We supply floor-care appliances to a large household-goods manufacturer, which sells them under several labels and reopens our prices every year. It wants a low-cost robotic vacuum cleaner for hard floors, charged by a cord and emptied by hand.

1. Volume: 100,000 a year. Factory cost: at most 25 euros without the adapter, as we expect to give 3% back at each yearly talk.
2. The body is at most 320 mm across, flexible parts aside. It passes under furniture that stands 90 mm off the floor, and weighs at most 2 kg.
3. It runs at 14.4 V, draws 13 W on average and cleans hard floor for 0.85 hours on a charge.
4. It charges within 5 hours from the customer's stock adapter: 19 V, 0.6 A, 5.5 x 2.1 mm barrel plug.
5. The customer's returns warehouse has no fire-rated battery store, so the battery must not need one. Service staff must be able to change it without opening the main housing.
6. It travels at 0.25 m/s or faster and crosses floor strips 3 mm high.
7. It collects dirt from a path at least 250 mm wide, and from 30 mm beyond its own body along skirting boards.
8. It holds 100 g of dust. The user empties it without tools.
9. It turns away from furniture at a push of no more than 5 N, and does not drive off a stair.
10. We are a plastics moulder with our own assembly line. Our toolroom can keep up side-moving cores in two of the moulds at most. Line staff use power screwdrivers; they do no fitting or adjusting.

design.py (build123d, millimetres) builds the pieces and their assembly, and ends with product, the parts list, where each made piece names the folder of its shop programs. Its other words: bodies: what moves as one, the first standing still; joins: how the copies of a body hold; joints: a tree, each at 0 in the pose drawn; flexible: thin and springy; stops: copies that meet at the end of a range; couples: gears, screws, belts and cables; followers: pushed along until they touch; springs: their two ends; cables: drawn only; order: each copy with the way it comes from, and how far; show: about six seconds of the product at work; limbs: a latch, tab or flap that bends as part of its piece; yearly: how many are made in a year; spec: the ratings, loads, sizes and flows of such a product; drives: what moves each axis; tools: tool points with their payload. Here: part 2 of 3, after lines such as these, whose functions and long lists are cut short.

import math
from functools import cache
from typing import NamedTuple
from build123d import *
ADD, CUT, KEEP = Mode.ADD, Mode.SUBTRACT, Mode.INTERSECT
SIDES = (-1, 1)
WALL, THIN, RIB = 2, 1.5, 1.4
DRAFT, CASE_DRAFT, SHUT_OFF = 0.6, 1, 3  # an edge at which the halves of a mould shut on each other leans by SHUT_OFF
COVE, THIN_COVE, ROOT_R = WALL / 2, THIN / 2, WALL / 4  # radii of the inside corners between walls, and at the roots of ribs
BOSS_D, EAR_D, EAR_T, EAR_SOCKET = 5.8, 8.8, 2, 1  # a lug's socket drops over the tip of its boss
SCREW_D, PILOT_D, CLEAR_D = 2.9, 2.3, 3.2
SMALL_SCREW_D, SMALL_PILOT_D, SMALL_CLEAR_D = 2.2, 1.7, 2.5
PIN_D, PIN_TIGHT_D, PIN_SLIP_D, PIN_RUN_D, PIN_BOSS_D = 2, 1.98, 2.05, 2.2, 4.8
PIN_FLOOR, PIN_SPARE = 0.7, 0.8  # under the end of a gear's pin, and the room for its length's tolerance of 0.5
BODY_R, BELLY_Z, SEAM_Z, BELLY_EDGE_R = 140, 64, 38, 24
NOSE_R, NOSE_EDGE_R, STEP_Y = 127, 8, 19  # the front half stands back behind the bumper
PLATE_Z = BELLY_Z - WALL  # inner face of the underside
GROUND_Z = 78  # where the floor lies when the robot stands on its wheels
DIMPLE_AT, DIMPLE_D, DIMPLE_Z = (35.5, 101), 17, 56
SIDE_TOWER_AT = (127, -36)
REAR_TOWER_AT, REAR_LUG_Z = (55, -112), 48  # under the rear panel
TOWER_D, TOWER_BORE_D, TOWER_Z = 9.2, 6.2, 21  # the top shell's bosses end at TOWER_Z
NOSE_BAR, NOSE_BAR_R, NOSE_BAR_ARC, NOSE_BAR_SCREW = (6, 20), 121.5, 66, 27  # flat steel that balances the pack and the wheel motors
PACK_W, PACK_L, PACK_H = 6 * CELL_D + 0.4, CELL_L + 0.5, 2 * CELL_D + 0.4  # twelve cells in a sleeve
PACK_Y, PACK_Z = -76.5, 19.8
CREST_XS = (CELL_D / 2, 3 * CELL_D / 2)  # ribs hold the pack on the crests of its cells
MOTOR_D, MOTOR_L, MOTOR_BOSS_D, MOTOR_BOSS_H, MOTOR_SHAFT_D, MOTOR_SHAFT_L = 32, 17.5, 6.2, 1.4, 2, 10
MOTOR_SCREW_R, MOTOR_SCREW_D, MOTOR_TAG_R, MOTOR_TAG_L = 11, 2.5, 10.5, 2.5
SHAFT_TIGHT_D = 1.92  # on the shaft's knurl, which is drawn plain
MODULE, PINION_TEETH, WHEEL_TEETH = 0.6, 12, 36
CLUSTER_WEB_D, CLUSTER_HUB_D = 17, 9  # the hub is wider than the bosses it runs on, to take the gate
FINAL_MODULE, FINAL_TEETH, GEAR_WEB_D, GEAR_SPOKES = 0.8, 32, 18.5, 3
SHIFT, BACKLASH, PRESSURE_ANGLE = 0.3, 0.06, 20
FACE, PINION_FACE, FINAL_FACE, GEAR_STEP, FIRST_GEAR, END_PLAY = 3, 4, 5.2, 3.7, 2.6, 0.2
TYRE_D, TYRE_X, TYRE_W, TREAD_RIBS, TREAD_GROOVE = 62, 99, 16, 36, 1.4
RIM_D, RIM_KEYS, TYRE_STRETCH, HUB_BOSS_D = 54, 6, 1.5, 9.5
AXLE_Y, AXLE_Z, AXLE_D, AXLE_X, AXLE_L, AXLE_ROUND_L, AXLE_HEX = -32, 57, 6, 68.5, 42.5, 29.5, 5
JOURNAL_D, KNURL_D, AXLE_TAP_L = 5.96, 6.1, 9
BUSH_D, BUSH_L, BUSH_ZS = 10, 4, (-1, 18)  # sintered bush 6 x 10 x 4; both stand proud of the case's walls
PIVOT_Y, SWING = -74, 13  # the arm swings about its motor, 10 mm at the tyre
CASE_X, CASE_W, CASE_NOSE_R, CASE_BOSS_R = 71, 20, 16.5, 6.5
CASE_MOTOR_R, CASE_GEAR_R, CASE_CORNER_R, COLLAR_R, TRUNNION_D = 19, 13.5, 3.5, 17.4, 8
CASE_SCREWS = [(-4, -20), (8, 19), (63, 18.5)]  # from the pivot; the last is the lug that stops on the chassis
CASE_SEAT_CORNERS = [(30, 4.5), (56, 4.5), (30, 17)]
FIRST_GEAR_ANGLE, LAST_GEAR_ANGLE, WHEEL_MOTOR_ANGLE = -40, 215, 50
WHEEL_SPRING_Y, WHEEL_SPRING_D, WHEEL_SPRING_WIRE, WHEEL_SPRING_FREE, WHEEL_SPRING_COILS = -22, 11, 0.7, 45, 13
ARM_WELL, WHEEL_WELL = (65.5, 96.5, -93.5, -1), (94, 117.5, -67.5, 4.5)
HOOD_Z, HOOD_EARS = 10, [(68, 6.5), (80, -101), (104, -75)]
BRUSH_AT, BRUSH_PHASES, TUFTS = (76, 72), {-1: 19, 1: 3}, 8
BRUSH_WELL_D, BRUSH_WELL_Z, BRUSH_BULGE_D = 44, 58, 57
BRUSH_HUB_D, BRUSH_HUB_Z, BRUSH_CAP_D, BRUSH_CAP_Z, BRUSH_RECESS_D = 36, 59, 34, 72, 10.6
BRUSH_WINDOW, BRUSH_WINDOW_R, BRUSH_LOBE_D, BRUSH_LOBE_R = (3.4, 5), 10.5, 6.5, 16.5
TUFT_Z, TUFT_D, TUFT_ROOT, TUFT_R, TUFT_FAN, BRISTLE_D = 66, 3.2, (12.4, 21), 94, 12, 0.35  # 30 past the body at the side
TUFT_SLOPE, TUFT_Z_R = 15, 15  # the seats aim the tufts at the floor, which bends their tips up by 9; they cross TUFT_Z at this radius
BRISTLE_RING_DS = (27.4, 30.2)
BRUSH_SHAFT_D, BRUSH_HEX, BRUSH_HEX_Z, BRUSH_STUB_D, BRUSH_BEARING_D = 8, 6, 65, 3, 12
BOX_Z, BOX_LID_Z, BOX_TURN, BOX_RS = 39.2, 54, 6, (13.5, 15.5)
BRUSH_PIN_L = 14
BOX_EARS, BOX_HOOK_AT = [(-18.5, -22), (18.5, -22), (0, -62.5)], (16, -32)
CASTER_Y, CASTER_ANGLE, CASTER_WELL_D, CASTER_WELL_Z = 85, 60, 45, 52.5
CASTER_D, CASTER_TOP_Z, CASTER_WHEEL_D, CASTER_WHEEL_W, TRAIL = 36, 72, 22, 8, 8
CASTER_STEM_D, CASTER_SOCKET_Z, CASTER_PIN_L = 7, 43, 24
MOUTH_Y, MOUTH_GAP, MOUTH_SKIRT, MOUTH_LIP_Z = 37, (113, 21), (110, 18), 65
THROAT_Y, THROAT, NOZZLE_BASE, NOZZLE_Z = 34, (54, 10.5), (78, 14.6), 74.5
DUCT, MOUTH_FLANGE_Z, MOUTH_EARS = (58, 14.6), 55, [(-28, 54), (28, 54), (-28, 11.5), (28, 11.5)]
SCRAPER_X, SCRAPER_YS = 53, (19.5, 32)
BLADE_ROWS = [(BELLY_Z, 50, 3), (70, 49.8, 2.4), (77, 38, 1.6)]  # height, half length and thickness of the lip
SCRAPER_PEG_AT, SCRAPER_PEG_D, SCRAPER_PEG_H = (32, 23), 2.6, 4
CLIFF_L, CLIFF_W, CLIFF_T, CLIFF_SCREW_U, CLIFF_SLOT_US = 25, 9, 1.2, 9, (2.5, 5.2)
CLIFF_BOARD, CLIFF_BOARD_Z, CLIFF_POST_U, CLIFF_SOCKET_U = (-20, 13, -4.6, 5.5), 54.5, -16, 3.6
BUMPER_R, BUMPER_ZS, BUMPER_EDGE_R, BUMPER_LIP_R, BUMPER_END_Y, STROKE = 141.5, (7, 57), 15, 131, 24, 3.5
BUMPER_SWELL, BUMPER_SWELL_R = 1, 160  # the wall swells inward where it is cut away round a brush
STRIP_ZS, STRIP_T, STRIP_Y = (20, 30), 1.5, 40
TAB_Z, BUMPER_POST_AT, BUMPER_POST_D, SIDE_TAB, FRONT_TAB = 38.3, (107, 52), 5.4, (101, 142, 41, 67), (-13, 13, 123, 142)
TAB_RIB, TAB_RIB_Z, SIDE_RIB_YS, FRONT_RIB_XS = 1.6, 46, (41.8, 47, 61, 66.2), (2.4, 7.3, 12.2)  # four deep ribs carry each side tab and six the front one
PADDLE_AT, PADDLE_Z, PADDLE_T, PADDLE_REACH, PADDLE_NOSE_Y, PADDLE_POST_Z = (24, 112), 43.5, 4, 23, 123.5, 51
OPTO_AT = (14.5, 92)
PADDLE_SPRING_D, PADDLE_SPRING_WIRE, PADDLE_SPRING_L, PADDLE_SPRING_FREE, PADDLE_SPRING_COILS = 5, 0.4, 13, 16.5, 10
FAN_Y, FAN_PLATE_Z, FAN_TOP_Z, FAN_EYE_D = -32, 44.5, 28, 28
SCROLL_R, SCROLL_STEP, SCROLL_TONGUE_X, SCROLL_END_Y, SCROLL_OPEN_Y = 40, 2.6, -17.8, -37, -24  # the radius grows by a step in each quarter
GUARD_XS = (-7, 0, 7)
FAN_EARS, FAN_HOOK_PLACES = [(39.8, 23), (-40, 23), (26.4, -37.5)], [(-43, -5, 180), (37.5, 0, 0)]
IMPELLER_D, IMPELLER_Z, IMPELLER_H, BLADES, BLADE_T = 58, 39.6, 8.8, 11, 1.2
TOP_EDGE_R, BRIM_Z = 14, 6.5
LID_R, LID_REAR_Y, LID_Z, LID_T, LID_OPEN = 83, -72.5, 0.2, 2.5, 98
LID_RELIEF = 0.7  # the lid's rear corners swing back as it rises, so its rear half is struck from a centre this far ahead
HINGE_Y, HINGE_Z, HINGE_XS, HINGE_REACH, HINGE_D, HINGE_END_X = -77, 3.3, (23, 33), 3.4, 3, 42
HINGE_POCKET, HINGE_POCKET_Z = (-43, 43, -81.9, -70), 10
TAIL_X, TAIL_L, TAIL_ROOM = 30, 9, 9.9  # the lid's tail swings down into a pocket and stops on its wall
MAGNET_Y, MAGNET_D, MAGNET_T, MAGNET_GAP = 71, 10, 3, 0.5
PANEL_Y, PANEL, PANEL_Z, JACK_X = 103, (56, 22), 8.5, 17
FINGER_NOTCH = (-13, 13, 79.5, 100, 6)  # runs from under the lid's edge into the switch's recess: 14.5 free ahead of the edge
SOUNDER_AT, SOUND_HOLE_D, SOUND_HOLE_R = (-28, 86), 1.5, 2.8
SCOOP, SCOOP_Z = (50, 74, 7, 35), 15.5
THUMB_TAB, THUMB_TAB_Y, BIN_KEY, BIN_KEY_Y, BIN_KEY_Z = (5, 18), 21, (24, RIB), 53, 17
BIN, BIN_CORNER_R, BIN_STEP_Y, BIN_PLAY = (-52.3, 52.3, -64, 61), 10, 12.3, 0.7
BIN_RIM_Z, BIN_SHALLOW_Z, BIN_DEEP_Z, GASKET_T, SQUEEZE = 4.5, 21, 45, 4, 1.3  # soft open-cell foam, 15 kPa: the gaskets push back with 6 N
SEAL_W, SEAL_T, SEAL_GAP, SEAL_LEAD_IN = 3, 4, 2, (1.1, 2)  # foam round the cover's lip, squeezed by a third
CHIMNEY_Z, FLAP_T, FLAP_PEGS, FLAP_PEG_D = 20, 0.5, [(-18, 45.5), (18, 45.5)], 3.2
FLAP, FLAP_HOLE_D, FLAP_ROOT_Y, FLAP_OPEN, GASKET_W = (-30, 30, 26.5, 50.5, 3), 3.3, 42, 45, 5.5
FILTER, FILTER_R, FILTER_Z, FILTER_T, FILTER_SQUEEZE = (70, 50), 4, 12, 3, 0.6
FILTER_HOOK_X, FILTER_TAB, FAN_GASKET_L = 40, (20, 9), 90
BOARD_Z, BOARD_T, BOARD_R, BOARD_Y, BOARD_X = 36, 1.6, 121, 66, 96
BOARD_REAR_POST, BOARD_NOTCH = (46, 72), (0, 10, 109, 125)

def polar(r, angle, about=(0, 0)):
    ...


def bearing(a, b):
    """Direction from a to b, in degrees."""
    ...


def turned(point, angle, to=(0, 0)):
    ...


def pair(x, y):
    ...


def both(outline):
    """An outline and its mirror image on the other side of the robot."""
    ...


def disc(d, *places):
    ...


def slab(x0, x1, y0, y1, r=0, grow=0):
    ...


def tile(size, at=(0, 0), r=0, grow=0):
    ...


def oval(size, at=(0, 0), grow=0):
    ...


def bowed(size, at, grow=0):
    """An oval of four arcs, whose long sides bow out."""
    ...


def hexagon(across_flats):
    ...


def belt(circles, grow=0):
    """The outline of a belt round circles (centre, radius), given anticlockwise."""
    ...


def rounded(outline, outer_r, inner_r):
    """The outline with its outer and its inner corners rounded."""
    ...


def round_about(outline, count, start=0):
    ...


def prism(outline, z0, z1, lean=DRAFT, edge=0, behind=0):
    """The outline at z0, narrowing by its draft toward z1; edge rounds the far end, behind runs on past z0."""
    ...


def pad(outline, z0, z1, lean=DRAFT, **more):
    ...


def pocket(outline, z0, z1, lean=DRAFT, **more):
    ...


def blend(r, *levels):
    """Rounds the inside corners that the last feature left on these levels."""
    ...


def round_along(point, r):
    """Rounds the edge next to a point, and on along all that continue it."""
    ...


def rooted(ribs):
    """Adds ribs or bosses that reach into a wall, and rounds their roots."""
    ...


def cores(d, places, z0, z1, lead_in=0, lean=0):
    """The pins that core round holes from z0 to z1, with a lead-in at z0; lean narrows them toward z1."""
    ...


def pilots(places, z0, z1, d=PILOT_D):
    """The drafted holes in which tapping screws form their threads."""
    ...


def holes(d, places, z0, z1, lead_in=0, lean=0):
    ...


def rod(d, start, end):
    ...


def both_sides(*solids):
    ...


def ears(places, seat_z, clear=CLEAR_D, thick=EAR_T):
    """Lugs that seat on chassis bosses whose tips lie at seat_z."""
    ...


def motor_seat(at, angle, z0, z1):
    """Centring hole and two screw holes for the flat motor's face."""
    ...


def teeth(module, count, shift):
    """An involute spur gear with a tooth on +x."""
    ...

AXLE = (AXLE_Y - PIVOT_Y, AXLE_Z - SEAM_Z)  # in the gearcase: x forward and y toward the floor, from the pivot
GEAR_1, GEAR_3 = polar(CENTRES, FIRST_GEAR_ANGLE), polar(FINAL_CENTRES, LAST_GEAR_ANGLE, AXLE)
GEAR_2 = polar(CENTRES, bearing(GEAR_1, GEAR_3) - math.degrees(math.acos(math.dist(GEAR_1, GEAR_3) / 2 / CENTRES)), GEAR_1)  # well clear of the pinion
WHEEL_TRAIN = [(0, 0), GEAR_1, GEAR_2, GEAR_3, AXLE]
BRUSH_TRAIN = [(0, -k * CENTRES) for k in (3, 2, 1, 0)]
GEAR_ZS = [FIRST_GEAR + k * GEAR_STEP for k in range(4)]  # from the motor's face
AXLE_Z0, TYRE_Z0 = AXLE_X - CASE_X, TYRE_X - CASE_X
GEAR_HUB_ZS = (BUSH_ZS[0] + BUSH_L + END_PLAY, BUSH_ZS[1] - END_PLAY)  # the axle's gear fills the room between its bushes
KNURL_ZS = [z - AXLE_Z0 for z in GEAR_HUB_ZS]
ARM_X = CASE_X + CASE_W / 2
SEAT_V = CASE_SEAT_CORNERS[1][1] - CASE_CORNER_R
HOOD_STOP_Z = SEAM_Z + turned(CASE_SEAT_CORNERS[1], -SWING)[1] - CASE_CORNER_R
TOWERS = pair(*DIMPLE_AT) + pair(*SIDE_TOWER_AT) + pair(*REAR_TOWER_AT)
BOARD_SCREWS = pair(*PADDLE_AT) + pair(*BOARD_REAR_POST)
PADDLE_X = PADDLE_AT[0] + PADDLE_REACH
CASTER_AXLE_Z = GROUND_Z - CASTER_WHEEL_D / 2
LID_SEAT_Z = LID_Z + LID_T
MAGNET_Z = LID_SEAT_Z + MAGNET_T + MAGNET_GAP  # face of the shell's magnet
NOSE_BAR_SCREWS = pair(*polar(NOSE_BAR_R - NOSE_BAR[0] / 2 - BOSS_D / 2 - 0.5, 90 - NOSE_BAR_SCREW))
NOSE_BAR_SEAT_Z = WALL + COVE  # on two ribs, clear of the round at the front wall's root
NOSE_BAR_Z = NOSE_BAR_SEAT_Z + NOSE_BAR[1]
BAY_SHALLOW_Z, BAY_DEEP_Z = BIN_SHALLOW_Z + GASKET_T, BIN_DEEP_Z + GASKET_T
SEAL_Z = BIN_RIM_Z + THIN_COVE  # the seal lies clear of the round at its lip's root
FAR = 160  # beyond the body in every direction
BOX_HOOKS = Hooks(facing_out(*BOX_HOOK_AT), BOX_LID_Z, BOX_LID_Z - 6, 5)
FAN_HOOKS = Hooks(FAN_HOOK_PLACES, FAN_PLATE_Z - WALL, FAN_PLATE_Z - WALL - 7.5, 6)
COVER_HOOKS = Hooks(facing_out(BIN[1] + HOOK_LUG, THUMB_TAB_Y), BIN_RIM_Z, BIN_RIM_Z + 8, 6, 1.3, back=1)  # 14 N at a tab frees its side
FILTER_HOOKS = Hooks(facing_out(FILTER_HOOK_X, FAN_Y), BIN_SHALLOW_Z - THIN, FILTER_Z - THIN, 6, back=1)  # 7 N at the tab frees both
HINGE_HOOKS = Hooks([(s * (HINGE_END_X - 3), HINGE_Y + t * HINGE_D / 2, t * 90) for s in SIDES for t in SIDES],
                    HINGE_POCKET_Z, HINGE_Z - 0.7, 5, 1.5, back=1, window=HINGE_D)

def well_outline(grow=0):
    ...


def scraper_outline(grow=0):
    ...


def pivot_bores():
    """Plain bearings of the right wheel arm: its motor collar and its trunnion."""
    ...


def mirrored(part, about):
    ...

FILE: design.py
def make_scraper():
    foot_z, y = MOUTH_FLANGE_Z + WALL, SCRAPER_YS[0] + 0.2
    with BuildPart() as scraper:
        pad(scraper_outline(), foot_z, BELLY_Z, 0)
        loft([Pos(0, 0, z) * slab(-x, x, y + (z - BELLY_Z) / 50, y + thickness) for z, x, thickness in BLADE_ROWS], ruled=True)
        pad(slab(-43, 43, SCRAPER_YS[0] - 2.5, SCRAPER_YS[0] + 1), foot_z, PLATE_Z + 0.3, 0)  # foot, squeezed under the chassis
        pocket(bowed(MOUTH_GAP, (0, MOUTH_Y)), foot_z, BELLY_Z, 0)
        holes(SCRAPER_PEG_D - 0.3, pair(*SCRAPER_PEG_AT), foot_z, foot_z + SCRAPER_PEG_H + 0.5)
    return scraper.part


# ---------------------------------------------------------------- bumper
def bumper_skin(inset=0):
    z0, z1 = BUMPER_ZS
    return prism(disc(2 * (BUMPER_R - inset)), z0, z1 - inset, edge=BUMPER_EDGE_R - inset, behind=bool(inset))


def bumper_ends():
    return prism(slab(-2 * FAR, 2 * FAR, -FAR, BUMPER_END_Y), BUMPER_ZS[1], 0, -SHUT_OFF, behind=1)


def lip_opening(behind=0):
    return prism(disc(2 * BUMPER_LIP_R), TAB_RIB_Z, GROUND_Z, -SHUT_OFF, behind=TAB_RIB_Z - TAB_Z - WALL + behind)


def make_bumper():
    x, y = BUMPER_POST_AT
    tabs = both(slab(*SIDE_TAB)) + slab(*FRONT_TAB)
    ribs = both(Sketch([slab(*SIDE_TAB[:2], v - TAB_RIB / 2, v + TAB_RIB / 2) for v in SIDE_RIB_YS]
                       + [slab(u - TAB_RIB / 2, u + TAB_RIB / 2, *FRONT_TAB[2:]) for u in FRONT_RIB_XS]))
    with BuildPart() as inner:  # the ribs that carry the guide tabs, and those that push the paddles
        pad(ribs - disc(2 * BUMPER_LIP_R - 1), TAB_Z, BUMPER_ZS[1], -DRAFT)
        pad(both(oval((RIB, 14), (PADDLE_X, PADDLE_NOSE_Y + 7))), PADDLE_Z - PADDLE_T / 2, BUMPER_ZS[1], -DRAFT)
        add(bumper_skin(WALL / 2), mode=KEEP)
    with BuildPart() as guides:  # the tabs end short of the lip, which would shade them in the mould; their ribs run on
        pad(tabs & disc(2 * BUMPER_LIP_R - 1), TAB_Z, TAB_Z + WALL, 0)
        pad(ribs & disc(2 * BUMPER_LIP_R + 2), TAB_Z, TAB_RIB_Z)
        pocket(both(tile((BUMPER_POST_D + 0.6, BUMPER_POST_D + STROKE), (x, y + STROKE / 2), 2)), TAB_Z, TAB_Z + WALL, 0)
    with BuildPart() as hollow:
        add(bumper_skin(WALL))
        for at in pair(*polar(BUMPER_R - WALL - BUMPER_SWELL - BUMPER_SWELL_R, bearing((0, 0), BRUSH_AT))):
            add(prism(disc(2 * BUMPER_SWELL_R, at), BUMPER_ZS[0], GROUND_Z, behind=2), mode=KEEP)
    with BuildPart() as bumper:
        add(bumper_skin())
        add(hollow.part, mode=CUT)
        pocket(both(oval((BRUSH_BULGE_D + 1.6, BRUSH_BULGE_D + 1.6 + STROKE), (BRUSH_AT[0], BRUSH_AT[1] + STROKE / 2))), TAB_Z + 4, GROUND_Z, 0)
        add(bumper_ends(), mode=CUT)
        add(inner.part)
        add(lip_opening(), mode=CUT)
        add(guides.part)
    return bumper.part


def make_bumper_strip():
    z0, z1 = STRIP_ZS
    inside = lambda z: BUMPER_R - (z - BUMPER_ZS[0]) * math.tan(math.radians(DRAFT))
    start = math.degrees(math.asin(STRIP_Y / BUMPER_R))
    with BuildPart() as strip:
        with BuildSketch(Plane.XZ.rotated((0, 0, start))) as section:
            Polygon((inside(z0), z0), (inside(z0) + STRIP_T, z0), (inside(z1) + STRIP_T, z1), (inside(z1), z1), align=None)
            chamfer(section.vertices().sort_by(Axis.X)[-2:], 0.5)
        revolve(axis=Axis.Z, revolution_arc=180 - 2 * start)
    return strip.part


def make_paddle():  # one lever serves both sides, turned over
    half, hub_l = PADDLE_T / 2, PADDLE_POST_Z - PADDLE_Z - 0.2
    flag_x, flag_y = OPTO_AT[0] - PADDLE_AT[0] + 1.2, OPTO_AT[1] - PADDLE_AT[1]
    lever = slab(0, PADDLE_REACH + 3, -half, half) + slab(PADDLE_REACH - 4, PADDLE_REACH + 3, 0, PADDLE_NOSE_Y - PADDLE_AT[1])
    lever += slab(-1.5, 1.5, flag_y - 0.75, 0) + slab(flag_x, 0, flag_y - 0.75, flag_y + 0.75)
    with BuildPart() as paddle:
        for way in SIDES:
            pad(lever, 0, way * half)
            pad(disc(9), 0, way * hub_l)
        add(rod(PADDLE_SPRING_D - 1.2, (PADDLE_REACH, 0, 0), (PADDLE_REACH, -half - 3, 0)))
        holes(BOSS_D + 0.1, [(0, 0)], -hub_l, 0, 0.3)
        holes(BOSS_D + 0.1, [(0, 0)], hub_l, 0, 0.3)
    return paddle.part


# ---------------------------------------------------------------- gears
def make_motor_pinion():
    with BuildPart() as pinion:
        pad(teeth(MODULE, PINION_TEETH, SHIFT), 0, PINION_FACE, 0)
        holes(SHAFT_TIGHT_D, [(0, 0)], 0, PINION_FACE, 0.3)
    return pinion.part


def cluster(module, face):
    with BuildPart() as gear:
        pad(teeth(MODULE, WHEEL_TEETH, -SHIFT), 0, FACE, 0)
        pad(teeth(module, PINION_TEETH, SHIFT), FACE, FACE + face, 0)
        pocket(disc(CLUSTER_WEB_D) - disc(CLUSTER_HUB_D), 0, 1.2, 0)
        holes(PIN_RUN_D, [(0, 0)], 0, FACE + face, 0.3)
    return gear.part


def make_cluster_gear():
    return cluster(MODULE, PINION_FACE)


def make_final_cluster_gear():
    return cluster(FINAL_MODULE, FINAL_FACE)


def make_axle_gear():
    z0, (hub_z, z1) = GEAR_ZS[3], GEAR_HUB_ZS
    with BuildPart() as gear:
        pad(teeth(FINAL_MODULE, FINAL_TEETH, -SHIFT), z0, z1, 0)
        pocket(disc(GEAR_WEB_D) - disc(BUSH_D) - round_about(slab(0, GEAR_WEB_D, -WALL / 2, WALL / 2), GEAR_SPOKES), z1, z0 + WALL, 0)
        pad(disc(BUSH_D), z0, hub_z)
        holes(KNURL_D, [(0, 0)], hub_z, z1)  # moulded over the axle's knurl
    return gear.part


def make_brush_shaft():
    z0 = BOX_Z + GEAR_ZS[2]
    with BuildPart() as shaft:
        pad(teeth(MODULE, WHEEL_TEETH, -SHIFT), z0, z0 + FACE, 0)
        pad(disc(BRUSH_STUB_D), z0, BOX_Z + 2)
        pad(disc(BRUSH_SHAFT_D + 2), z0 + FACE, BOX_LID_Z - END_PLAY, 0)
        pad(disc(BRUSH_SHAFT_D), BOX_LID_Z - END_PLAY, BRUSH_HUB_Z)
        pad(hexagon(BRUSH_HEX), BRUSH_HUB_Z, BRUSH_HEX_Z - 0.1)
        add(pilots([(0, 0)], BRUSH_HEX_Z - 0.1, z0 + 2), mode=CUT)
    return shaft.part


# ---------------------------------------------------------------- wheel units; a gearcase's z runs along the axle, from the motor's face
def gearcase_outline(grow=0):
    corner = lambda at: (at, CASE_CORNER_R)
    tail = belt([((0, 0), CASE_MOTOR_R), corner(CASE_SCREWS[0]), (GEAR_1, CASE_GEAR_R), (GEAR_2, CASE_GEAR_R), (GEAR_3, CASE_GEAR_R), corner(CASE_SCREWS[1])], grow)
    seat = belt([corner(at) for at in (*CASE_SEAT_CORNERS[:2], CASE_SCREWS[2], CASE_SEAT_CORNERS[2])], grow)
    return tail + seat + disc(2 * (CASE_NOSE_R + grow), AXLE)


def gearcase_half(face_z):
    """The tray that both halves start from, with half of the spring's peg."""
    seam = CASE_W / 2
    way = math.copysign(1, face_z - seam)
    u = WHEEL_SPRING_Y - PIVOT_Y
    with BuildPart() as peg:
        add(rod(WHEEL_SPRING_D - 2.4, (u, SEAT_V + 1, seam), (u, SEAT_V - 4, seam)))
        add(prism(tile((2 * WHEEL_SPRING_D, 7), (u, SEAT_V)), seam, face_z, 3 * CASE_DRAFT), mode=KEEP)
    with BuildPart() as half:
        pad(gearcase_outline(), seam, face_z, CASE_DRAFT)
        chamfer(half.faces().sort_by(Axis.Z)[-1 if way > 0 else 0].edges(), 0.4)
        add(peg.part)
        pocket(rounded(gearcase_outline(-THIN) - disc(2 * CASE_CORNER_R - 0.6, *CASE_SCREWS), 1, 1), seam, face_z - way * THIN, CASE_DRAFT, edge=THIN_COVE)
    return half.part


def inner_gearcase():
    seam, collar_z = CASE_W / 2, ARM_WELL[0] + 0.6 - CASE_X
    with BuildPart() as case:
        add(gearcase_half(0))
        pad(disc(2 * CASE_MOTOR_R - 1.5), 0, collar_z, CASE_DRAFT)  # sleeve round the motor, and the pivot's collar
        pad(disc(2 * COLLAR_R), collar_z, collar_z - 3, CASE_DRAFT)
        pocket(disc(MOTOR_D + 0.3), 0, collar_z - 3, -CASE_DRAFT)
        blend(THIN_COVE, 0)
        pad(disc(2 * CASE_BOSS_R, AXLE), 0, AXLE_Z0 - WALL, edge=0.6)
        pad(disc(2 * CASE_BOSS_R, AXLE), THIN, BUSH_ZS[0] + BUSH_L - 0.2, CASE_DRAFT)
        holes(BUSH_D - 0.08, [AXLE], BUSH_ZS[0] + BUSH_L - 0.2, BUSH_ZS[0], 1)
        holes(AXLE_D + 0.8, [AXLE], BUSH_ZS[0], AXLE_Z0 - 0.5, lean=CASE_DRAFT)
        for at, z in zip(WHEEL_TRAIN[1:4], GEAR_ZS):
            pad(disc(PIN_BOSS_D, at), z - END_PLAY, THIN, -DRAFT)
            holes(PIN_TIGHT_D, [at], z - END_PLAY, PIN_FLOOR, 0.3)
        holes(PIN_TIGHT_D + 0.02, [GEAR_3], GEAR_ZS[1] - 1, GEAR_ZS[2], lean=-DRAFT)  # the deepest hole is drafted above its seat
        motor_seat((0, 0), WHEEL_MOTOR_ANGLE, 0, THIN)
        pad(disc(BOSS_D - 1, *CASE_SCREWS), seam, seam + 1, CASE_DRAFT)  # spigots that locate the other half
        add(pilots(CASE_SCREWS, seam + 1, THIN), mode=CUT)
    return case.part


def outer_gearcase():
    seam, inside = CASE_W / 2, CASE_W - THIN
    shoulder_z, boss_z = ARM_WELL[1] - 0.5 - CASE_X, BUSH_ZS[1] + BUSH_L + 1.7
    tops = [z + FACE + face + END_PLAY for z, face in zip(GEAR_ZS, (PINION_FACE, PINION_FACE, FINAL_FACE))]
    with BuildPart() as case:
        add(gearcase_half(CASE_W))
        pad(disc(TRUNNION_D + 2), CASE_W, shoulder_z, CASE_DRAFT)
        pad(disc(TRUNNION_D), shoulder_z, shoulder_z + 2.8, CASE_DRAFT)
        pocket(disc(TRUNNION_D - 3), inside, shoulder_z + 1.3)
        pad(disc(2 * CASE_BOSS_R, AXLE), CASE_W, boss_z, edge=0.6)
        holes(BUSH_D - 0.08, [AXLE], inside, BUSH_ZS[1] + BUSH_L, 1.2)
        holes(AXLE_D + 0.8, [AXLE], inside, boss_z)
        pad(disc(PIN_BOSS_D, *WHEEL_TRAIN[1:4]), CASE_W, CASE_W + 2 * PIN_FLOOR + PIN_SPARE + 0.2, 0)
        for at, z in zip(WHEEL_TRAIN[1:4], tops):
            pad(disc(PIN_BOSS_D, at), z, inside + 0.5, -DRAFT)
            holes(PIN_SLIP_D, [at], CASE_W + PIN_FLOOR + PIN_SPARE, z, lean=-DRAFT)  # widens toward its mouth
        holes(BOSS_D - 0.8, CASE_SCREWS, seam, seam + 1.2, lean=CASE_DRAFT)
        holes(CLEAR_D + 0.2, CASE_SCREWS, seam, CASE_W, lean=DRAFT)
    return case.part


def make_right_inner_gearcase():
    return inner_gearcase()


def make_right_outer_gearcase():
    return outer_gearcase()


def make_left_inner_gearcase():
    return mirrored(inner_gearcase(), Plane.XY)


def make_left_outer_gearcase():
    return mirrored(outer_gearcase(), Plane.XY)


def make_axle():
    with BuildPart() as axle:
        pad(disc(JOURNAL_D), 0, AXLE_ROUND_L, 0)
        chamfer(axle.edges().group_by(Axis.Z)[0], 0.4)
        pad(disc(KNURL_D), *KNURL_ZS, 0)  # the knurl is drawn plain
        pad(hexagon(AXLE_HEX), AXLE_ROUND_L, AXLE_L, 0)
        with Locations((0, 0, AXLE_L)):
            Hole(MOTOR_SCREW_D / 2, AXLE_TAP_L)
    return axle.part


def rim_keys(grow=0):
    return round_about(slab(RIM_D / 2 - 1, RIM_D / 2 + 0.8, -1.2, 1.2, grow=grow), RIM_KEYS)


def make_wheel_hub():
    boss_z, seat_z = AXLE_X + AXLE_ROUND_L - TYRE_X, AXLE_X + AXLE_L - TYRE_X
    with BuildPart() as hub:
        pad(disc(RIM_D + 3), 0, 1, 0)
        pad(disc(RIM_D) + rim_keys(), 1, TYRE_W)
        pocket(disc(RIM_D - 2 * WALL), WALL, TYRE_W, -DRAFT)
        blend(COVE, WALL)
        pad(disc(HUB_BOSS_D), boss_z, seat_z + THIN)
        pad(round_about(slab(3.5, RIM_D / 2 - 1, -RIB / 2, RIB / 2), RIM_KEYS), WALL, TYRE_W - 6)
        pocket(disc(RIM_D - 8) - disc(RIM_D - 12), 0, 0.5, 0)
        pocket(hexagon(AXLE_HEX + 0.1), seat_z, boss_z, -DRAFT)
        holes(MOTOR_SCREW_D + 0.3, [(0, 0)], seat_z, seat_z + THIN)
    return hub.part


def make_tyre():
    with BuildPart() as tyre:
        pad(disc(TYRE_D), 1, TYRE_W, 0)
        fillet(tyre.edges().filter_by(GeomType.CIRCLE), 0.8)
        pocket(round_about(tile((2 * 1.2, TREAD_GROOVE), (TYRE_D / 2, 0)), TREAD_RIBS, 180 / TREAD_RIBS), 1, TYRE_W, 0)
        pocket(disc(RIM_D - TYRE_STRETCH) + rim_keys(), 1, TYRE_W, 0)  # stretched over the rim
    return tyre.part


def right_hood():
    x0, x1, y0, y1 = ARM_WELL
    ceiling = HOOD_Z + WALL
    with BuildPart() as hood:
        pad(rounded(well_outline(WALL), WALL, COVE), SEAM_Z, HOOD_Z, edge=COVE + WALL)
        for (x, y), to in zip(HOOD_EARS, (y1, y0, WHEEL_WELL[2])):
            span = sorted((y, to + math.copysign(1, to - y)))
            pad(slab(x - EAR_D / 2, x + EAR_D / 2, *span), SEAM_Z - EAR_T, SEAM_Z, 0)
            pad(Sketch([slab(x + s * 3.7 - RIB / 2, x + s * 3.7 + RIB / 2, *span) for s in SIDES]), SEAM_Z - EAR_T, SEAM_Z - 9)  # gussets
        ears(HOOD_EARS, SEAM_Z)
        pocket(rounded(well_outline(), COVE, WALL), SEAM_Z, ceiling, edge=COVE)
        add(pivot_bores(), mode=CUT)
        pad(disc(WHEEL_SPRING_D - 2.2, (ARM_X, WHEEL_SPRING_Y)) - disc(WHEEL_SPRING_D - 5, (ARM_X, WHEEL_SPRING_Y)), ceiling, ceiling + 4)
        for s in SIDES:  # the arm stops on these ribs under the robot's weight
            pad(tile((WALL, 10), (ARM_X + s * 7.8, WHEEL_SPRING_Y + 3)), ceiling, HOOD_STOP_Z)
            blend(ROOT_R, ceiling)
    return hood.part


def make_right_hood():
    return right_hood()


def make_left_hood():
    return mirrored(right_hood(), Plane.YZ)


def coil(outer, wire, length):
    with BuildPart() as spring:
        pad(disc(outer) - disc(outer - 2 * wire), 0, length, 0)
    return spring.part


WHEEL_SPRING_L = SEAM_Z + SEAT_V - HOOD_Z - WALL


def make_wheel_spring():
    return coil(WHEEL_SPRING_D, WHEEL_SPRING_WIRE, WHEEL_SPRING_L)


def make_paddle_spring():
    return coil(PADDLE_SPRING_D, PADDLE_SPRING_WIRE, PADDLE_SPRING_L)


# ---------------------------------------------------------------- side brushes
def box_outline(grow=0):
    return belt([(BRUSH_TRAIN[0], BOX_RS[1]), (BRUSH_TRAIN[3], BOX_RS[0])], grow)


def box_ears():
    return Sketch() + [belt([(ear, EAR_D / 2 - 0.5), ((0, max(ear[1], BRUSH_TRAIN[0][1])), EAR_D / 2)]) for ear in BOX_EARS]


def make_brush_gearcase():
    floor = BOX_Z + THIN
    with BuildPart() as case:
        pad(box_outline(), BOX_LID_Z, BOX_Z, CASE_DRAFT, edge=THIN_COVE + THIN)
        pad(box_ears(), BOX_LID_Z, BOX_LID_Z - EAR_T, CASE_DRAFT)
        add(BOX_HOOKS.lugs())
        pocket(box_outline(-THIN), BOX_LID_Z, floor, CASE_DRAFT, edge=THIN_COVE)
        holes(BOSS_D - 0.6, pair(MOTOR_SCREW_R, BRUSH_TRAIN[0][1]), floor, floor + THIN_COVE)  # seats of the screws' heads
        for at, z in zip(BRUSH_TRAIN[1:3], GEAR_ZS):
            pad(disc(PIN_BOSS_D, at), BOX_Z + z - END_PLAY, floor, -DRAFT)
            holes(PIN_TIGHT_D, [at], BOX_Z + z - END_PLAY, BOX_Z + PIN_FLOOR, 0.3)
        pad(disc(BRUSH_STUB_D + 2.5), BOX_Z + GEAR_ZS[2] - END_PLAY, floor, -DRAFT)
        holes(BRUSH_STUB_D + 0.2, [(0, 0)], BOX_Z + GEAR_ZS[2] - END_PLAY, floor, 0.3, DRAFT)
        motor_seat(BRUSH_TRAIN[0], 0, BOX_Z, floor)
        holes(CLEAR_D, BOX_EARS, BOX_LID_Z - EAR_T, BOX_LID_Z)
    return case.part


def make_brush_gearcase_lid():
    top = BOX_LID_Z + THIN
    with BuildPart() as lid:
        pad(box_outline() + box_ears() + BOX_HOOKS.shelves(1.6), BOX_LID_Z, top, 0)
        add(BOX_HOOKS.windows(), mode=CUT)
        add(BOX_HOOKS.arms())
        pad(box_outline(-THIN - 0.15) - box_outline(-THIN - 1.3), BOX_LID_Z, BOX_LID_Z - 0.6, 0)
        pad(disc(BRUSH_BEARING_D), top, BRUSH_WELL_Z + 0.4, 0)
        chamfer(lid.faces().sort_by(Axis.Z)[-1].edges(), 0.4)
        holes(BRUSH_SHAFT_D + 0.2, [(0, 0)], BOX_LID_Z, BRUSH_HUB_Z, 0.3, DRAFT)
        for at, z in zip(BRUSH_TRAIN[1:3], GEAR_ZS):
            tip = BOX_Z + z + FACE + PINION_FACE + END_PLAY
            pad(disc(PIN_BOSS_D, at), tip, BOX_LID_Z, -DRAFT)
            holes(PIN_SLIP_D, [at], tip, BOX_Z + PIN_FLOOR + BRUSH_PIN_L + PIN_SPARE, 0.3)
        holes(CLEAR_D, BOX_EARS, BOX_LID_Z, top)
    return lid.part


def tuft_z(r):
    return TUFT_Z + (r - TUFT_Z_R) * math.tan(math.radians(TUFT_SLOPE))


def tuft_seats():
    return Part([rod(TUFT_D + 0.1, *[(*polar(r, a), tuft_z(r)) for r in TUFT_ROOT]) for a in range(0, 360, 360 // TUFTS)])


def beyond_tufts():
    """Hub and cap meet on the cone in which the tufts lie; this is all on the cap's side of it."""
    section = [(0, TUFT_Z), (8, TUFT_Z), (11, tuft_z(11)), (TUFT_R, tuft_z(TUFT_R)), (TUFT_R, FAR), (0, FAR)]
    return Solid.revolve(Face(Wire.make_polygon([(r, 0, z) for r, z in section])), 360, Axis.Z).rotate(Axis.Z, 180 / TUFTS)


def brush_windows(grow=0):
    return round_about(tile(BRUSH_WINDOW, (BRUSH_WINDOW_R, 0), grow=grow), 4, 90 - 180 / TUFTS)


def make_brush_hub():
    floor = BRUSH_HUB_Z + THIN
    with BuildPart() as hub:
        pad(disc(BRUSH_HUB_D), TUFT_Z, BRUSH_HUB_Z, 2, edge=1, behind=WALL)
        pad(round_about(disc(BRUSH_LOBE_D, (BRUSH_LOBE_R, 0)), TUFTS), TUFT_Z, TUFT_Z - 3.5, 2, edge=1, behind=WALL)  # a lobe carries each tuft
        add(beyond_tufts(), mode=CUT)
        pocket(disc(BRISTLE_RING_DS[1] + 0.8) - disc(BRISTLE_RING_DS[0] - 0.4), TUFT_Z, floor, behind=1)
        pocket(disc(23) - disc(BRUSH_HEX + 4.5), TUFT_Z, floor)
        pad(brush_windows(-0.3), floor, BRUSH_CAP_Z - 2.3)  # pegs that clock the cap
        add(tuft_seats().solids(), mode=CUT)
        pocket(hexagon(BRUSH_HEX + 0.15), BRUSH_HUB_Z, BRUSH_HEX_Z)
        holes(CLEAR_D, [(0, 0)], BRUSH_HEX_Z, TUFT_Z)
    return hub.part


def make_brush_cap():
    r, recess, top = BRUSH_CAP_D / 2, BRUSH_RECESS_D / 2, BRUSH_CAP_Z
    with BuildPart() as cap:
        with BuildSketch(Plane.XZ):
            with BuildLine():
                Polyline((r - 1.2, top - 1.4), (r - 0.2, top - 2.2), (r, tuft_z(r)), (r - THIN, tuft_z(r - THIN)), (r - THIN - 0.2, top - 2.9), (recess + 1.5, top - 1.7),
                         (recess + 1.3, TUFT_Z), (CLEAR_D / 2, TUFT_Z), (CLEAR_D / 2, TUFT_Z + THIN), (recess - 1.9, TUFT_Z + THIN),
                         (recess - 1.8, top - 3), (recess - 0.2, top - 3), (recess, top), (recess + 1, top))
                RadiusArc((recess + 1, top), (r - 1.2, top - 1.4), 80)
            make_face()
        revolve(axis=Axis.Z)
        pocket(brush_windows(), TUFT_Z, top, 0)
        add(tuft_seats().solids(), mode=CUT)
    return cap.part


def make_bristle_ring():
    """Straight bundles of nylon bristles, fused at their roots into a ring; their seats aim them at the floor."""
    r0, r1 = TUFT_ROOT[0] + 0.1, TUFT_ROOT[1]
    pitch = BRISTLE_D + 0.2
    with BuildPart() as tuft:
        bristles = [rod(BRISTLE_D, (r1 - 0.8, k * pitch, tuft_z(r1 - 0.8) + row * pitch), (TUFT_R - abs(k), (k + row / 6) * TUFT_FAN / 4, tuft_z(TUFT_R) + row))
                    for row in range(-2, 3) for k in (i - (4 - abs(row)) / 2 for i in range(5 - abs(row)))]
        add([rod(TUFT_D, (r0, 0, tuft_z(r0)), (r1, 0, tuft_z(r1))), *bristles])
    with BuildPart() as ring:
        pad(disc(BRISTLE_RING_DS[1]) - disc(BRISTLE_RING_DS[0]), TUFT_Z - 0.9, TUFT_Z + 0.5, 0)
        with PolarLocations(0, TUFTS):
            add(tuft.part)
    return ring.part


# ---------------------------------------------------------------- caster; it trails toward +x
def fork_skin(inset=0):
    base = CASTER_WELL_Z + 0.5
    with BuildPart() as skin:
        pad(disc(CASTER_D - 2 * inset), base, CASTER_TOP_Z - inset, edge=12 - inset, behind=bool(inset))
        half = CASTER_WHEEL_W / 2 + 0.5
        pocket(slab(TRAIL - CASTER_WHEEL_D / 2 - 1, CASTER_D, -half, half, 1, inset), CASTER_AXLE_Z, base + 1.8 - 2 * inset, edge=THIN_COVE + inset, behind=10)
    return skin.part


def caster_pin_bore():
    return rod(PIN_TIGHT_D, (TRAIL, -CASTER_D / 2, CASTER_AXLE_Z), (TRAIL, CASTER_D / 2, CASTER_AXLE_Z))


def make_caster_fork():
    with BuildPart() as hollow:
        add(fork_skin(1.6))
        round_along((TRAIL - CASTER_WHEEL_D / 2 - 2.6, 0, CASTER_TOP_Z - 1.6), THIN_COVE)
    with BuildPart() as fork:
        add(fork_skin())
        add(hollow.part, mode=CUT)
        pad(disc(CASTER_STEM_D + 3), CASTER_WELL_Z + 1, CASTER_WELL_Z + 0.1, 0)  # thrust collar and stem
        pad(disc(CASTER_STEM_D), CASTER_WELL_Z + 0.1, CASTER_SOCKET_Z - 0.3)
        add(pilots([(0, 0)], CASTER_SOCKET_Z - 0.3, CASTER_WELL_Z + 0.5), mode=CUT)
        add(caster_pin_bore(), mode=CUT)
    return fork.part


def make_caster_wheel():
    r, half = CASTER_WHEEL_D / 2, CASTER_WHEEL_W / 2
    with BuildPart() as wheel:
        with BuildSketch(Plane.XZ):
            with BuildLine():
                side = [(PIN_RUN_D / 2, half), (2.7, half), (2.9, 1), (r - 2.6, 1), (r - 2.4, half - 0.4), (r - 1, half - 0.4)]
                Polyline(*[(x, -z) for x, z in side[::-1]], *side)
                ThreePointArc(side[-1], (r, 0), (r - 1, 0.4 - half))
            make_face()
        revolve(axis=Axis.Z)
    return wheel.part


# ---------------------------------------------------------------- fan
def scroll_outline(grow=0):
    """A spiral of four arcs that ends in a straight outlet toward the rear."""
    half = SCROLL_STEP / 2
    with BuildSketch() as scroll:
        with BuildLine():
            arcs = [CenterArc(turned((-half, -half), -90 * k), SCROLL_R + grow - half - k * SCROLL_STEP, 180 - 90 * k, -90) for k in range(4)]
            Line(arcs[-1] @ 1, arcs[0] @ 0)
        make_face()
        add(slab(-SCROLL_R - grow, SCROLL_TONGUE_X + grow, SCROLL_END_Y - grow, -half))
        fillet(scroll.vertices().group_by(Axis.Y)[0], 1.5 + grow)
        fillet(scroll.vertices().sort_by_distance((SCROLL_TONGUE_X + grow, SCROLL_OPEN_Y, 0))[0], 3 - grow)
    return scroll.sketch

def fan_flange():
    return scroll_outline(WALL) + [belt([(ear, EAR_D / 2 - 0.5), ((ear[0] / 2, ear[1] / 2), EAR_D / 2)]) for ear in FAN_EARS]


def make_fan_plate():
    inside = FAN_PLATE_Z - WALL
    with BuildPart() as plate:
        pad(fan_flange() + FAN_HOOKS.shelves(1.6), inside, FAN_PLATE_Z, 0)
        add(FAN_HOOKS.windows(), mode=CUT)
        add(FAN_HOOKS.arms())
        pad(scroll_outline(-0.15) - scroll_outline(-1.4), inside, inside - 1, 0)  # lip that locates the scroll
        pocket(slab(1.6 - SCROLL_R, SCROLL_TONGUE_X - 1.6, SCROLL_END_Y + 1.6, SCROLL_OPEN_Y + 8, 2), inside, FAN_PLATE_Z, 0)
        holes(BOSS_D + 0.3, FAN_EARS, FAN_PLATE_Z, FAN_PLATE_Z - EAR_SOCKET, 0.3)
        holes(CLEAR_D, FAN_EARS, inside, FAN_PLATE_Z)
        motor_seat((0, 0), 0, FAN_PLATE_Z, inside)
        holes(BOSS_D, pair(MOTOR_SCREW_R, 0), inside, FAN_PLATE_Z - THIN)
    return plate.part


def make_fan_scroll():
    rim = FAN_PLATE_Z - WALL
    with BuildPart() as scroll:
        pad(fan_flange(), rim, rim - EAR_T)
        pad(scroll_outline(WALL), rim, FAN_TOP_Z, edge=COVE + WALL)
        add(FAN_HOOKS.lugs())
        pocket(scroll_outline(), rim, FAN_TOP_Z + WALL, edge=COVE)
        pad(disc(FAN_EYE_D + 2 * WALL), FAN_TOP_Z, BAY_SHALLOW_Z - SQUEEZE)
        blend(COVE, FAN_TOP_Z)
        pocket(disc(FAN_EYE_D), FAN_TOP_Z + WALL, BAY_SHALLOW_Z - SQUEEZE)
        bars = Sketch([tile((RIB, 2 * FAN_EYE_D), (x, 0)) for x in GUARD_XS]) & disc(FAN_EYE_D + WALL)
        pad(bars, BAY_SHALLOW_Z - SQUEEZE, BAY_SHALLOW_Z + 1.5)  # they keep fingers from the impeller while the bin is out
        holes(CLEAR_D, FAN_EARS, rim - EAR_T, rim)
    return scroll.part


def make_impeller():
    """Its blades curve backward: it turns anticlockwise about +z."""
    tip_r, root_r = IMPELLER_D / 2 - 0.5, FAN_EYE_D / 2 - 1
    with BuildSketch() as blade:
        with BuildLine():
            flanks = [[polar(r, a + s * math.degrees(0.7 * BLADE_T / r)) for r, a in ((root_r, 0), ((root_r + tip_r) / 2, -27), (tip_r, -42))] for s in SIDES]
            for flank in flanks:
                ThreePointArc(*flank)
            Line(flanks[0][0], flanks[1][0])
            Line(flanks[0][2], flanks[1][2])
        make_face()
    with BuildPart() as impeller:
        pad(disc(IMPELLER_D), IMPELLER_Z, IMPELLER_Z - BLADE_T, 0)
        pad(round_about(blade.sketch, BLADES), IMPELLER_Z - BLADE_T, IMPELLER_Z - IMPELLER_H)
        pad(disc(6.4), IMPELLER_Z - BLADE_T, FAN_PLATE_Z - MOTOR_SHAFT_L, 8)
        holes(SHAFT_TIGHT_D, [(0, 0)], IMPELLER_Z, FAN_PLATE_Z - MOTOR_SHAFT_L, 0.3)
    return impeller.part


# ---------------------------------------------------------------- top shell, lid and dust bin
def tail_pocket(grow=0):
    """Its front wall lies where the lid's tail stands when the lid is fully open."""
    y, z = turned((-TAIL_L, 0), -LID_OPEN, (HINGE_Y, HINGE_Z))
    wall_y = y + z * math.tan(math.radians(DRAFT))
    return prism(slab(-TAIL_X - 0.5, TAIL_X + 0.5, HINGE_Y - TAIL_ROOM, wall_y, grow=grow), 0, HINGE_Z + TAIL_ROOM + grow, edge=THIN_COVE + grow)


def lid_outline(grow=0):
    return disc(2 * (LID_R + grow)) & slab(-FAR, FAR, LID_REAR_Y - grow, FAR)


def bin_skin(grow=0, deeper=0, rim_z=BIN_RIM_Z, edge=THIN_COVE + THIN, step=THIN_COVE):
    """The bin: deep over the mouth, shallow over the fan. Its floors are rounded by edge, and the corner between them by step."""
    with BuildPart() as skin:
        pad(slab(*BIN, BIN_CORNER_R, grow), BIN_RIM_Z, BIN_DEEP_Z + deeper, behind=BIN_RIM_Z - rim_z)
        pocket(slab(-FAR, FAR, -FAR, BIN_STEP_Y - grow), BIN_SHALLOW_Z + deeper, BELLY_Z, -DRAFT)
        round_along((0, BIN_STEP_Y, BIN_SHALLOW_Z + deeper), step)
        round_along((0, BIN_STEP_Y, BIN_DEEP_Z + deeper), edge)
        round_along((0, BIN[3], BIN_DEEP_Z + deeper), edge)
    return skin.part


def top_dish(inset=0):
    """The round top with its rolled edge; the surfaces inside it run on past the seam."""
    return prism(disc(2 * (BODY_R - inset)), SEAM_Z, inset, edge=TOP_EDGE_R - inset, behind=20 * bool(inset))


def top_recesses(inset=0):
    """What is sunk into the top: the lid's seat, the recesses under the lid, and those that lie across its edge."""
    floor = dict(edge=COVE + inset)
    seat = prism(lid_outline(0.5 + inset), 0, LID_SEAT_Z + inset, 0, edge=0.5 * (not inset), behind=1)
    under = [bin_skin(BIN_PLAY + inset, GASKET_T + inset, 0, COVE + inset, COVE + WALL - inset),
             prism(both(slab(*SCOOP, 6, inset)), 0, SCOOP_Z + inset, 3, edge=3 + inset)]  # fingers grip the bin here
    across = [prism(slab(*HINGE_POCKET, grow=inset), 0, HINGE_POCKET_Z + inset, **floor), tail_pocket(inset),
              prism(oval(PANEL, (0, PANEL_Y), inset), 0, PANEL_Z + inset, 3, **floor), prism(slab(*FINGER_NOTCH, inset), 0, PANEL_Z + inset, 3, **floor),
              prism(disc(MAGNET_D + 3.6 + 2 * inset, (0, MAGNET_Y)), 0, MAGNET_Z + inset)]
    return seat, under, across


def bay_block():
    """The bin's bay reaches past the seam."""
    return prism(slab(*BIN, BIN_CORNER_R, 3 * WALL), SEAM_Z, BAY_DEEP_Z + 2 * WALL, 0)


@cache
def top_skin(inset=0):
    """The top shell as one solid, or what lies deeper than inset under its surface."""
    seat, under, across = top_recesses(inset)
    with BuildPart() as skin:
        add([top_dish(inset), bay_block()])
        add([seat, *under, *across], mode=CUT)
    return skin.part


def bumper_room():
    ahead = prism(slab(-2 * FAR, 2 * FAR, STEP_Y - 0.3, 2 * FAR), SEAM_Z, BRIM_Z, SHUT_OFF, behind=GROUND_Z - SEAM_Z)
    return ahead - prism(disc(2 * NOSE_R), BRIM_Z, GROUND_Z)


def behind_wall(inset, lean):
    """All that lies behind one face of the wall that stands behind the bumper."""
    outline = disc(2 * (NOSE_R - inset)) + disc(BRUSH_BULGE_D - 2 * inset, *pair(*BRUSH_AT)) + slab(-FAR, FAR, -FAR, STEP_Y - 0.2 - inset)
    return prism(rounded(outline, COVE, WALL + inset), SEAM_Z, 0, lean, behind=30)


def top_hollows():
    """The room inside the shell and the groove ahead of its front wall, with their corners rounded."""
    seat, under, across = top_recesses(WALL)
    outside = behind_wall(0.3, -DRAFT)
    with BuildPart() as room:
        add(top_dish(WALL))
        add(behind_wall(WALL - 0.3, DRAFT), mode=KEEP)
        round_along((0, NOSE_R - WALL - 0.2, WALL), COVE)
        add(seat, mode=CUT)
        add(under, mode=CUT)
        blend(COVE, LID_SEAT_Z + WALL)
        add(across, mode=CUT)
        fillet(room.faces().sort_by(Axis.Z)[0].inner_wires().sort_by(SortBy.LENGTH)[-1].edges(), COVE)
    with BuildPart() as groove:
        add(top_dish(WALL))
        add(outside, mode=CUT)
        round_along((0, NOSE_R, WALL), ROOT_R)
    return [room.part, groove.part, bumper_room() - outside]


def make_top_shell():
    pack_end = PACK_Y - PACK_L
    along = lambda x, y0, y1: slab(x - RIB / 2, x + RIB / 2, y0, y1)
    cradle = along(CREST_XS[1], -BODY_R, HINGE_POCKET[2] - 1) + along(PACK_W / 2 + 0.5 + RIB / 2, pack_end + 8, PACK_Y - 12)
    with BuildPart() as stops:  # the pack's front stops, and the side bosses, whose roots would sink the rolled edge if they were rounded
        pad(both(along(CREST_XS[0], PACK_Y + 0.5, BIN[2] - 1)), PACK_Z + 7, 0, -DRAFT)
        pad(disc(BOSS_D, *pair(*SIDE_TOWER_AT)), TOWER_Z, 0, -DRAFT)
        add(top_skin(WALL / 2), mode=KEEP)
    bar_end = Rot(0, 0, 90 - NOSE_BAR_ARC / 2) * slab(NOSE_BAR_R - NOSE_BAR[0] / 2, NOSE_R - 1, -0.6 - RIB, -0.6)
    bar_seat = Rot(0, 0, 90 - NOSE_BAR_SCREW) * slab(NOSE_BAR_R - NOSE_BAR[0] + 1.5, NOSE_R - 1, -RIB / 2, RIB / 2)
    with BuildPart() as ribs:
        pad(both(cradle), PACK_Z + 12, 0, -DRAFT)  # holds the battery
        pocket(slab(-PACK_W / 2, PACK_W / 2, pack_end - 0.5, PACK_Y), PACK_Z, SEAM_Z, -DRAFT)
        pad(both(Sketch([tile((22, RIB), (ARM_X, WHEEL_SPRING_Y + y)) for y in (-1, 7)])), HOOD_Z - 0.1, 0, -DRAFT)  # back the hoods where the arms stop on them
        pad(disc(BOSS_D, *NOSE_BAR_SCREWS), NOSE_BAR_Z, 0, -DRAFT)
        pad(both(bar_end), NOSE_BAR_Z - 8, 0, -DRAFT)
        pad(both(bar_seat), NOSE_BAR_SEAT_Z, 0, -DRAFT)
        pad(disc(BOSS_D, *pair(*DIMPLE_AT), *pair(*REAR_TOWER_AT)), TOWER_Z, 0, -DRAFT)
        pad(disc(MAGNET_D + 3, (0, MAGNET_Y)), MAGNET_Z + MAGNET_T + THIN, MAGNET_Z, -DRAFT)
        pad(disc(8, (-JACK_X, PANEL_Y)), PANEL_Z + 5, PANEL_Z, -DRAFT)
        add(top_skin(WALL / 2), mode=KEEP)
    with BuildPart() as saddle:  # carries a trunnion of the lid, which snaps in between two hooks beside it
        x = HINGE_XS[1] + 0.3
        pad(slab(x, x + 1.6, HINGE_POCKET[2] - 0.5, HINGE_Y + 4), HINGE_Z - 1.8, HINGE_POCKET_Z + 0.5, -DRAFT)
        add(rod(HINGE_D + 0.2, (0, HINGE_Y, HINGE_Z), (FAR, HINGE_Y, HINGE_Z)), mode=CUT)
        pocket(tile((FAR, HINGE_D + 0.2), (0, HINGE_Y)), HINGE_Z, 0, -8)
    openings = [
        HINGE_HOOKS.windows(),
        prism(oval(DUCT, (0, THROAT_Y), 0.5), BAY_DEEP_Z, BAY_DEEP_Z + WALL, 0),
        prism(tile((13.7, 8.5), (0, PANEL_Y)), PANEL_Z, PANEL_Z + WALL, 0),  # cut-out of a 15 x 10.5 rocker switch
        *cores(8.2, [(JACK_X, PANEL_Y)], PANEL_Z, PANEL_Z + WALL),  # M8 panel socket for a 5.5 x 2.1 plug
        *cores(5.1, [(-JACK_X, PANEL_Y)], PANEL_Z + 5, PANEL_Z, 0.3),  # 5 mm lamp
        *cores(SOUND_HOLE_D, [SOUNDER_AT] + [polar(SOUND_HOLE_R, a, SOUNDER_AT) for a in range(0, 360, 60)], 0, WALL),
        *cores(FAN_EYE_D + 2 * WALL + 1, [(0, FAN_Y)], BAY_SHALLOW_Z + WALL, BAY_SHALLOW_Z, 0.5),
        *cores(MAGNET_D + 0.1, [(0, MAGNET_Y)], MAGNET_Z, MAGNET_Z + MAGNET_T),
        *pilots(TOWERS, TOWER_Z, 4), *pilots(NOSE_BAR_SCREWS, NOSE_BAR_Z, 4)]
    with BuildPart() as shell:
        add(top_skin())
        add(top_hollows(), mode=CUT)
        for at in pair(BIN[1] + BIN_PLAY + WALL, THUMB_TAB_Y):
            round_along((*at, SCOOP_Z + WALL), ROOT_R)
        round_along((0, HINGE_POCKET[3] + WALL, LID_SEAT_Z + WALL), ROOT_R)
        rooted(ribs.part)
        add([stops.part, *both_sides(saddle.part)])
        add(openings, mode=CUT)
        add(HINGE_HOOKS.arms())
    return shell.part


def make_nose_bar():
    with BuildPart() as bar:
        with BuildSketch(Plane.XZ.rotated((0, 0, 90 - NOSE_BAR_ARC / 2))):
            with Locations((NOSE_BAR_R, NOSE_BAR_SEAT_Z + NOSE_BAR[1] / 2)):
                Rectangle(*NOSE_BAR)
        revolve(axis=Axis.Z, revolution_arc=NOSE_BAR_ARC)
    return bar.part


def make_lid():
    with BuildPart() as lid:
        pad(lid_outline() & disc(2 * LID_R, (0, LID_RELIEF)), LID_SEAT_Z, LID_Z, 0)
        chamfer(lid.edges().filter_by(Axis.X).sort_by(Axis.Z)[-1], LID_T - 0.3)  # the rear edge clears the recess as it rises
        pad(slab(-HINGE_XS[1], HINGE_XS[1], HINGE_Y - HINGE_REACH, LID_REAR_Y + WALL) + slab(-TAIL_X, TAIL_X, HINGE_Y - TAIL_L, HINGE_Y), HINGE_Z, LID_Z, 0)
        # Three pads press the bin on its gaskets; they lie next to the magnet and the hinges, so that the lid hardly bends
        pad(tile((16, WALL), (0, BIN[3] - 1.2)) + both(tile((12, WALL), (HINGE_XS[1], BIN[2] + 1.2))), LID_SEAT_Z, BIN_RIM_Z - THIN, 0)
        add(both_sides(rod(HINGE_D, (HINGE_XS[0], HINGE_Y, HINGE_Z), (HINGE_END_X, HINGE_Y, HINGE_Z))))  # trunnions
        pad(disc(MAGNET_D + 2.8, (0, MAGNET_Y)), LID_SEAT_Z, LID_SEAT_Z + MAGNET_T, 0)
        holes(MAGNET_D + 0.1, [(0, MAGNET_Y)], LID_SEAT_Z + MAGNET_T, LID_SEAT_Z)
    return lid.part


def make_dust_bin():
    at = (0, THROAT_Y)
    deep, shallow, seat_z = BIN_DEEP_Z - THIN, BIN_SHALLOW_Z - THIN, FILTER_Z + FILTER_T - FILTER_SQUEEZE
    with BuildPart() as box:
        add(bin_skin())
        add(COVER_HOOKS.lugs())
        add(bin_skin(-THIN, -THIN, edge=THIN_COVE, step=THIN_COVE + THIN), mode=CUT)
        pocket(slab(*BIN, BIN_CORNER_R, SEAL_LEAD_IN[0] - THIN), BIN_RIM_Z, BIN_RIM_Z + SEAL_LEAD_IN[1] + 1, bearing((0, 0), SEAL_LEAD_IN[::-1]))
        add(FILTER_HOOKS.windows(), mode=CUT)  # the fan's gasket is stuck over them
        add(FILTER_HOOKS.arms())
        pad(oval(THROAT, at, THIN), CHIMNEY_Z, deep, -DRAFT)  # the inlet rises above the dust
        blend(THIN_COVE, deep)
        pad(disc(FLAP_PEG_D + 0.8, *FLAP_PEGS), CHIMNEY_Z, deep, -DRAFT)
        pad(Sketch([slab(x - 0.6, x + 0.6, THROAT_Y + THROAT[1] / 2 + 1, y) for x, y in FLAP_PEGS]), CHIMNEY_Z, deep, -DRAFT)
        pad(disc(FLAP_PEG_D, *FLAP_PEGS), CHIMNEY_Z, CHIMNEY_Z - 2.5, 0, edge=0.5)
        pocket(oval(THROAT, at), CHIMNEY_Z, BIN_DEEP_Z, -DRAFT)
        pad(tile(FILTER, (0, FAN_Y), FILTER_R) - tile(FILTER, (0, FAN_Y), FILTER_R, -THIN), shallow, seat_z)  # the fleece seals on this rim
        blend(THIN_COVE, shallow)
        pad(both(tile((RIB, FILTER[1] / 2), (FILTER[0] / 3 - 1, FAN_Y))), shallow, FILTER_Z + FILTER_T)  # and lies on these ribs
        blend(THIN_COVE / 2, shallow)
        holes(FAN_EYE_D, [(0, FAN_Y)], shallow, BIN_SHALLOW_Z)
        pad(both(tile((RIB, 14), (42, THROAT_Y))), BIN_DEEP_Z, BAY_DEEP_Z)  # feet
        pad(both(tile((RIB, 14), (42, FAN_Y - 20))), BIN_SHALLOW_Z, BAY_SHALLOW_Z)
    return box.part


def make_bin_cover():
    with BuildPart() as cover:
        tabs = both(tile((2 * THUMB_TAB[0], THUMB_TAB[1]), (BIN[1], THUMB_TAB_Y), 2))  # they lift the bin out, and pull its cover off
        pad(slab(*BIN, BIN_CORNER_R) + tabs, BIN_RIM_Z, BIN_RIM_Z - THIN, 0)
        add(COVER_HOOKS.windows(), mode=CUT)
        add(COVER_HOOKS.arms())
        pad(slab(*BIN, BIN_CORNER_R, -THIN - SEAL_GAP) - slab(*BIN, BIN_CORNER_R, -THIN - SEAL_GAP - RIB), BIN_RIM_Z, SEAL_Z + SEAL_T + 0.5)  # lip that carries the seal
        blend(THIN_COVE, BIN_RIM_Z)
        pad(both(tile((RIB, 24), (FILTER[0] / 2, FAN_Y))), BIN_RIM_Z, FILTER_Z - THIN)  # ribs that hold the filter down
        blend(ROOT_R, BIN_RIM_Z)
        pad(tile(BIN_KEY, (0, BIN_KEY_Y)), BIN_RIM_Z, BIN_KEY_Z)  # the wrong way round, this key lands on the filter and the cover stands 6.5 proud
        blend(ROOT_R, BIN_RIM_Z)
    return cover.part


def make_filter_frame():
    """A grille over the fleece, with a skirt that slips over the rim in the bin, two lugs for the bin's hooks and a tab to pull it by."""
    skirt_z = FILTER_Z + FILTER_T + 2
    with BuildSketch() as windows:
        with GridLocations(FILTER[0] / 3 - 1, FILTER[1] / 2 - 2, 3, 2):
            RectangleRounded(FILTER[0] / 3 - 3, FILTER[1] / 2 - 4, 2)
    with BuildPart() as frame:
        pad(tile(FILTER, r=FILTER_R, grow=1.7), FILTER_Z - THIN, skirt_z)
        pad(tile((2 * FILTER_HOOK_X, 2 * FILTER_HOOKS.width)) + tile((FILTER_TAB[0], 2 * FILTER_TAB[1]), (0, FILTER[1] / 2 + 1.7), 3), FILTER_Z - THIN, FILTER_Z, 0)
        pocket(tile(FILTER, r=FILTER_R, grow=0.2), FILTER_Z, skirt_z, -DRAFT)
        pocket(windows.sketch, FILTER_Z - THIN, FILTER_Z, 0)
    return frame.part


def sheet_piece(outline, thickness, z=0):
    with BuildPart() as piece:
        pad(outline, z, z + thickness, 0)
    return piece.part


def make_filter():
    return sheet_piece(tile(FILTER, r=FILTER_R), FILTER_T)


def make_bin_seal():
    inside = -THIN - SEAL_GAP
    return sheet_piece(slab(*BIN, BIN_CORNER_R, inside + SEAL_W) - slab(*BIN, BIN_CORNER_R, inside), SEAL_T, SEAL_Z)


def make_inlet_flap():
    return sheet_piece(slab(*FLAP) - disc(FLAP_HOLE_D, *FLAP_PEGS), FLAP_T, CHIMNEY_Z - FLAP_T)


def make_inlet_gasket():
    return sheet_piece(oval(THROAT, grow=GASKET_W) - oval(THROAT), GASKET_T)


def make_fan_gasket():
    return sheet_piece(oval((FAN_GASKET_L, FAN_EYE_D + 2 * GASKET_W)) - disc(FAN_EYE_D), GASKET_T)


# ---------------------------------------------------------------- boards
def board_outline():
    """The main board lies face to the top, so its x runs against the robot's."""
    x0, x1, y0, y1 = BOARD_NOTCH
    outline = disc(2 * BOARD_R) & slab(-BOARD_X, BOARD_X, BOARD_Y, FAR)
    return outline - slab(-x1, -x0, y0, y1, 1.5) - disc(TOWER_D + 2.5, *pair(*DIMPLE_AT))


def make_main_board():
    return sheet_piece(board_outline() - disc(CLEAR_D, *BOARD_SCREWS), BOARD_T)


def make_cliff_board():
    return sheet_piece(slab(*CLIFF_BOARD, 1) - disc(SMALL_CLEAR_D, (CLIFF_POST_U, 0)) - disc(PIN_RUN_D, (CLIFF_SCREW_U, 0)), BOARD_T)
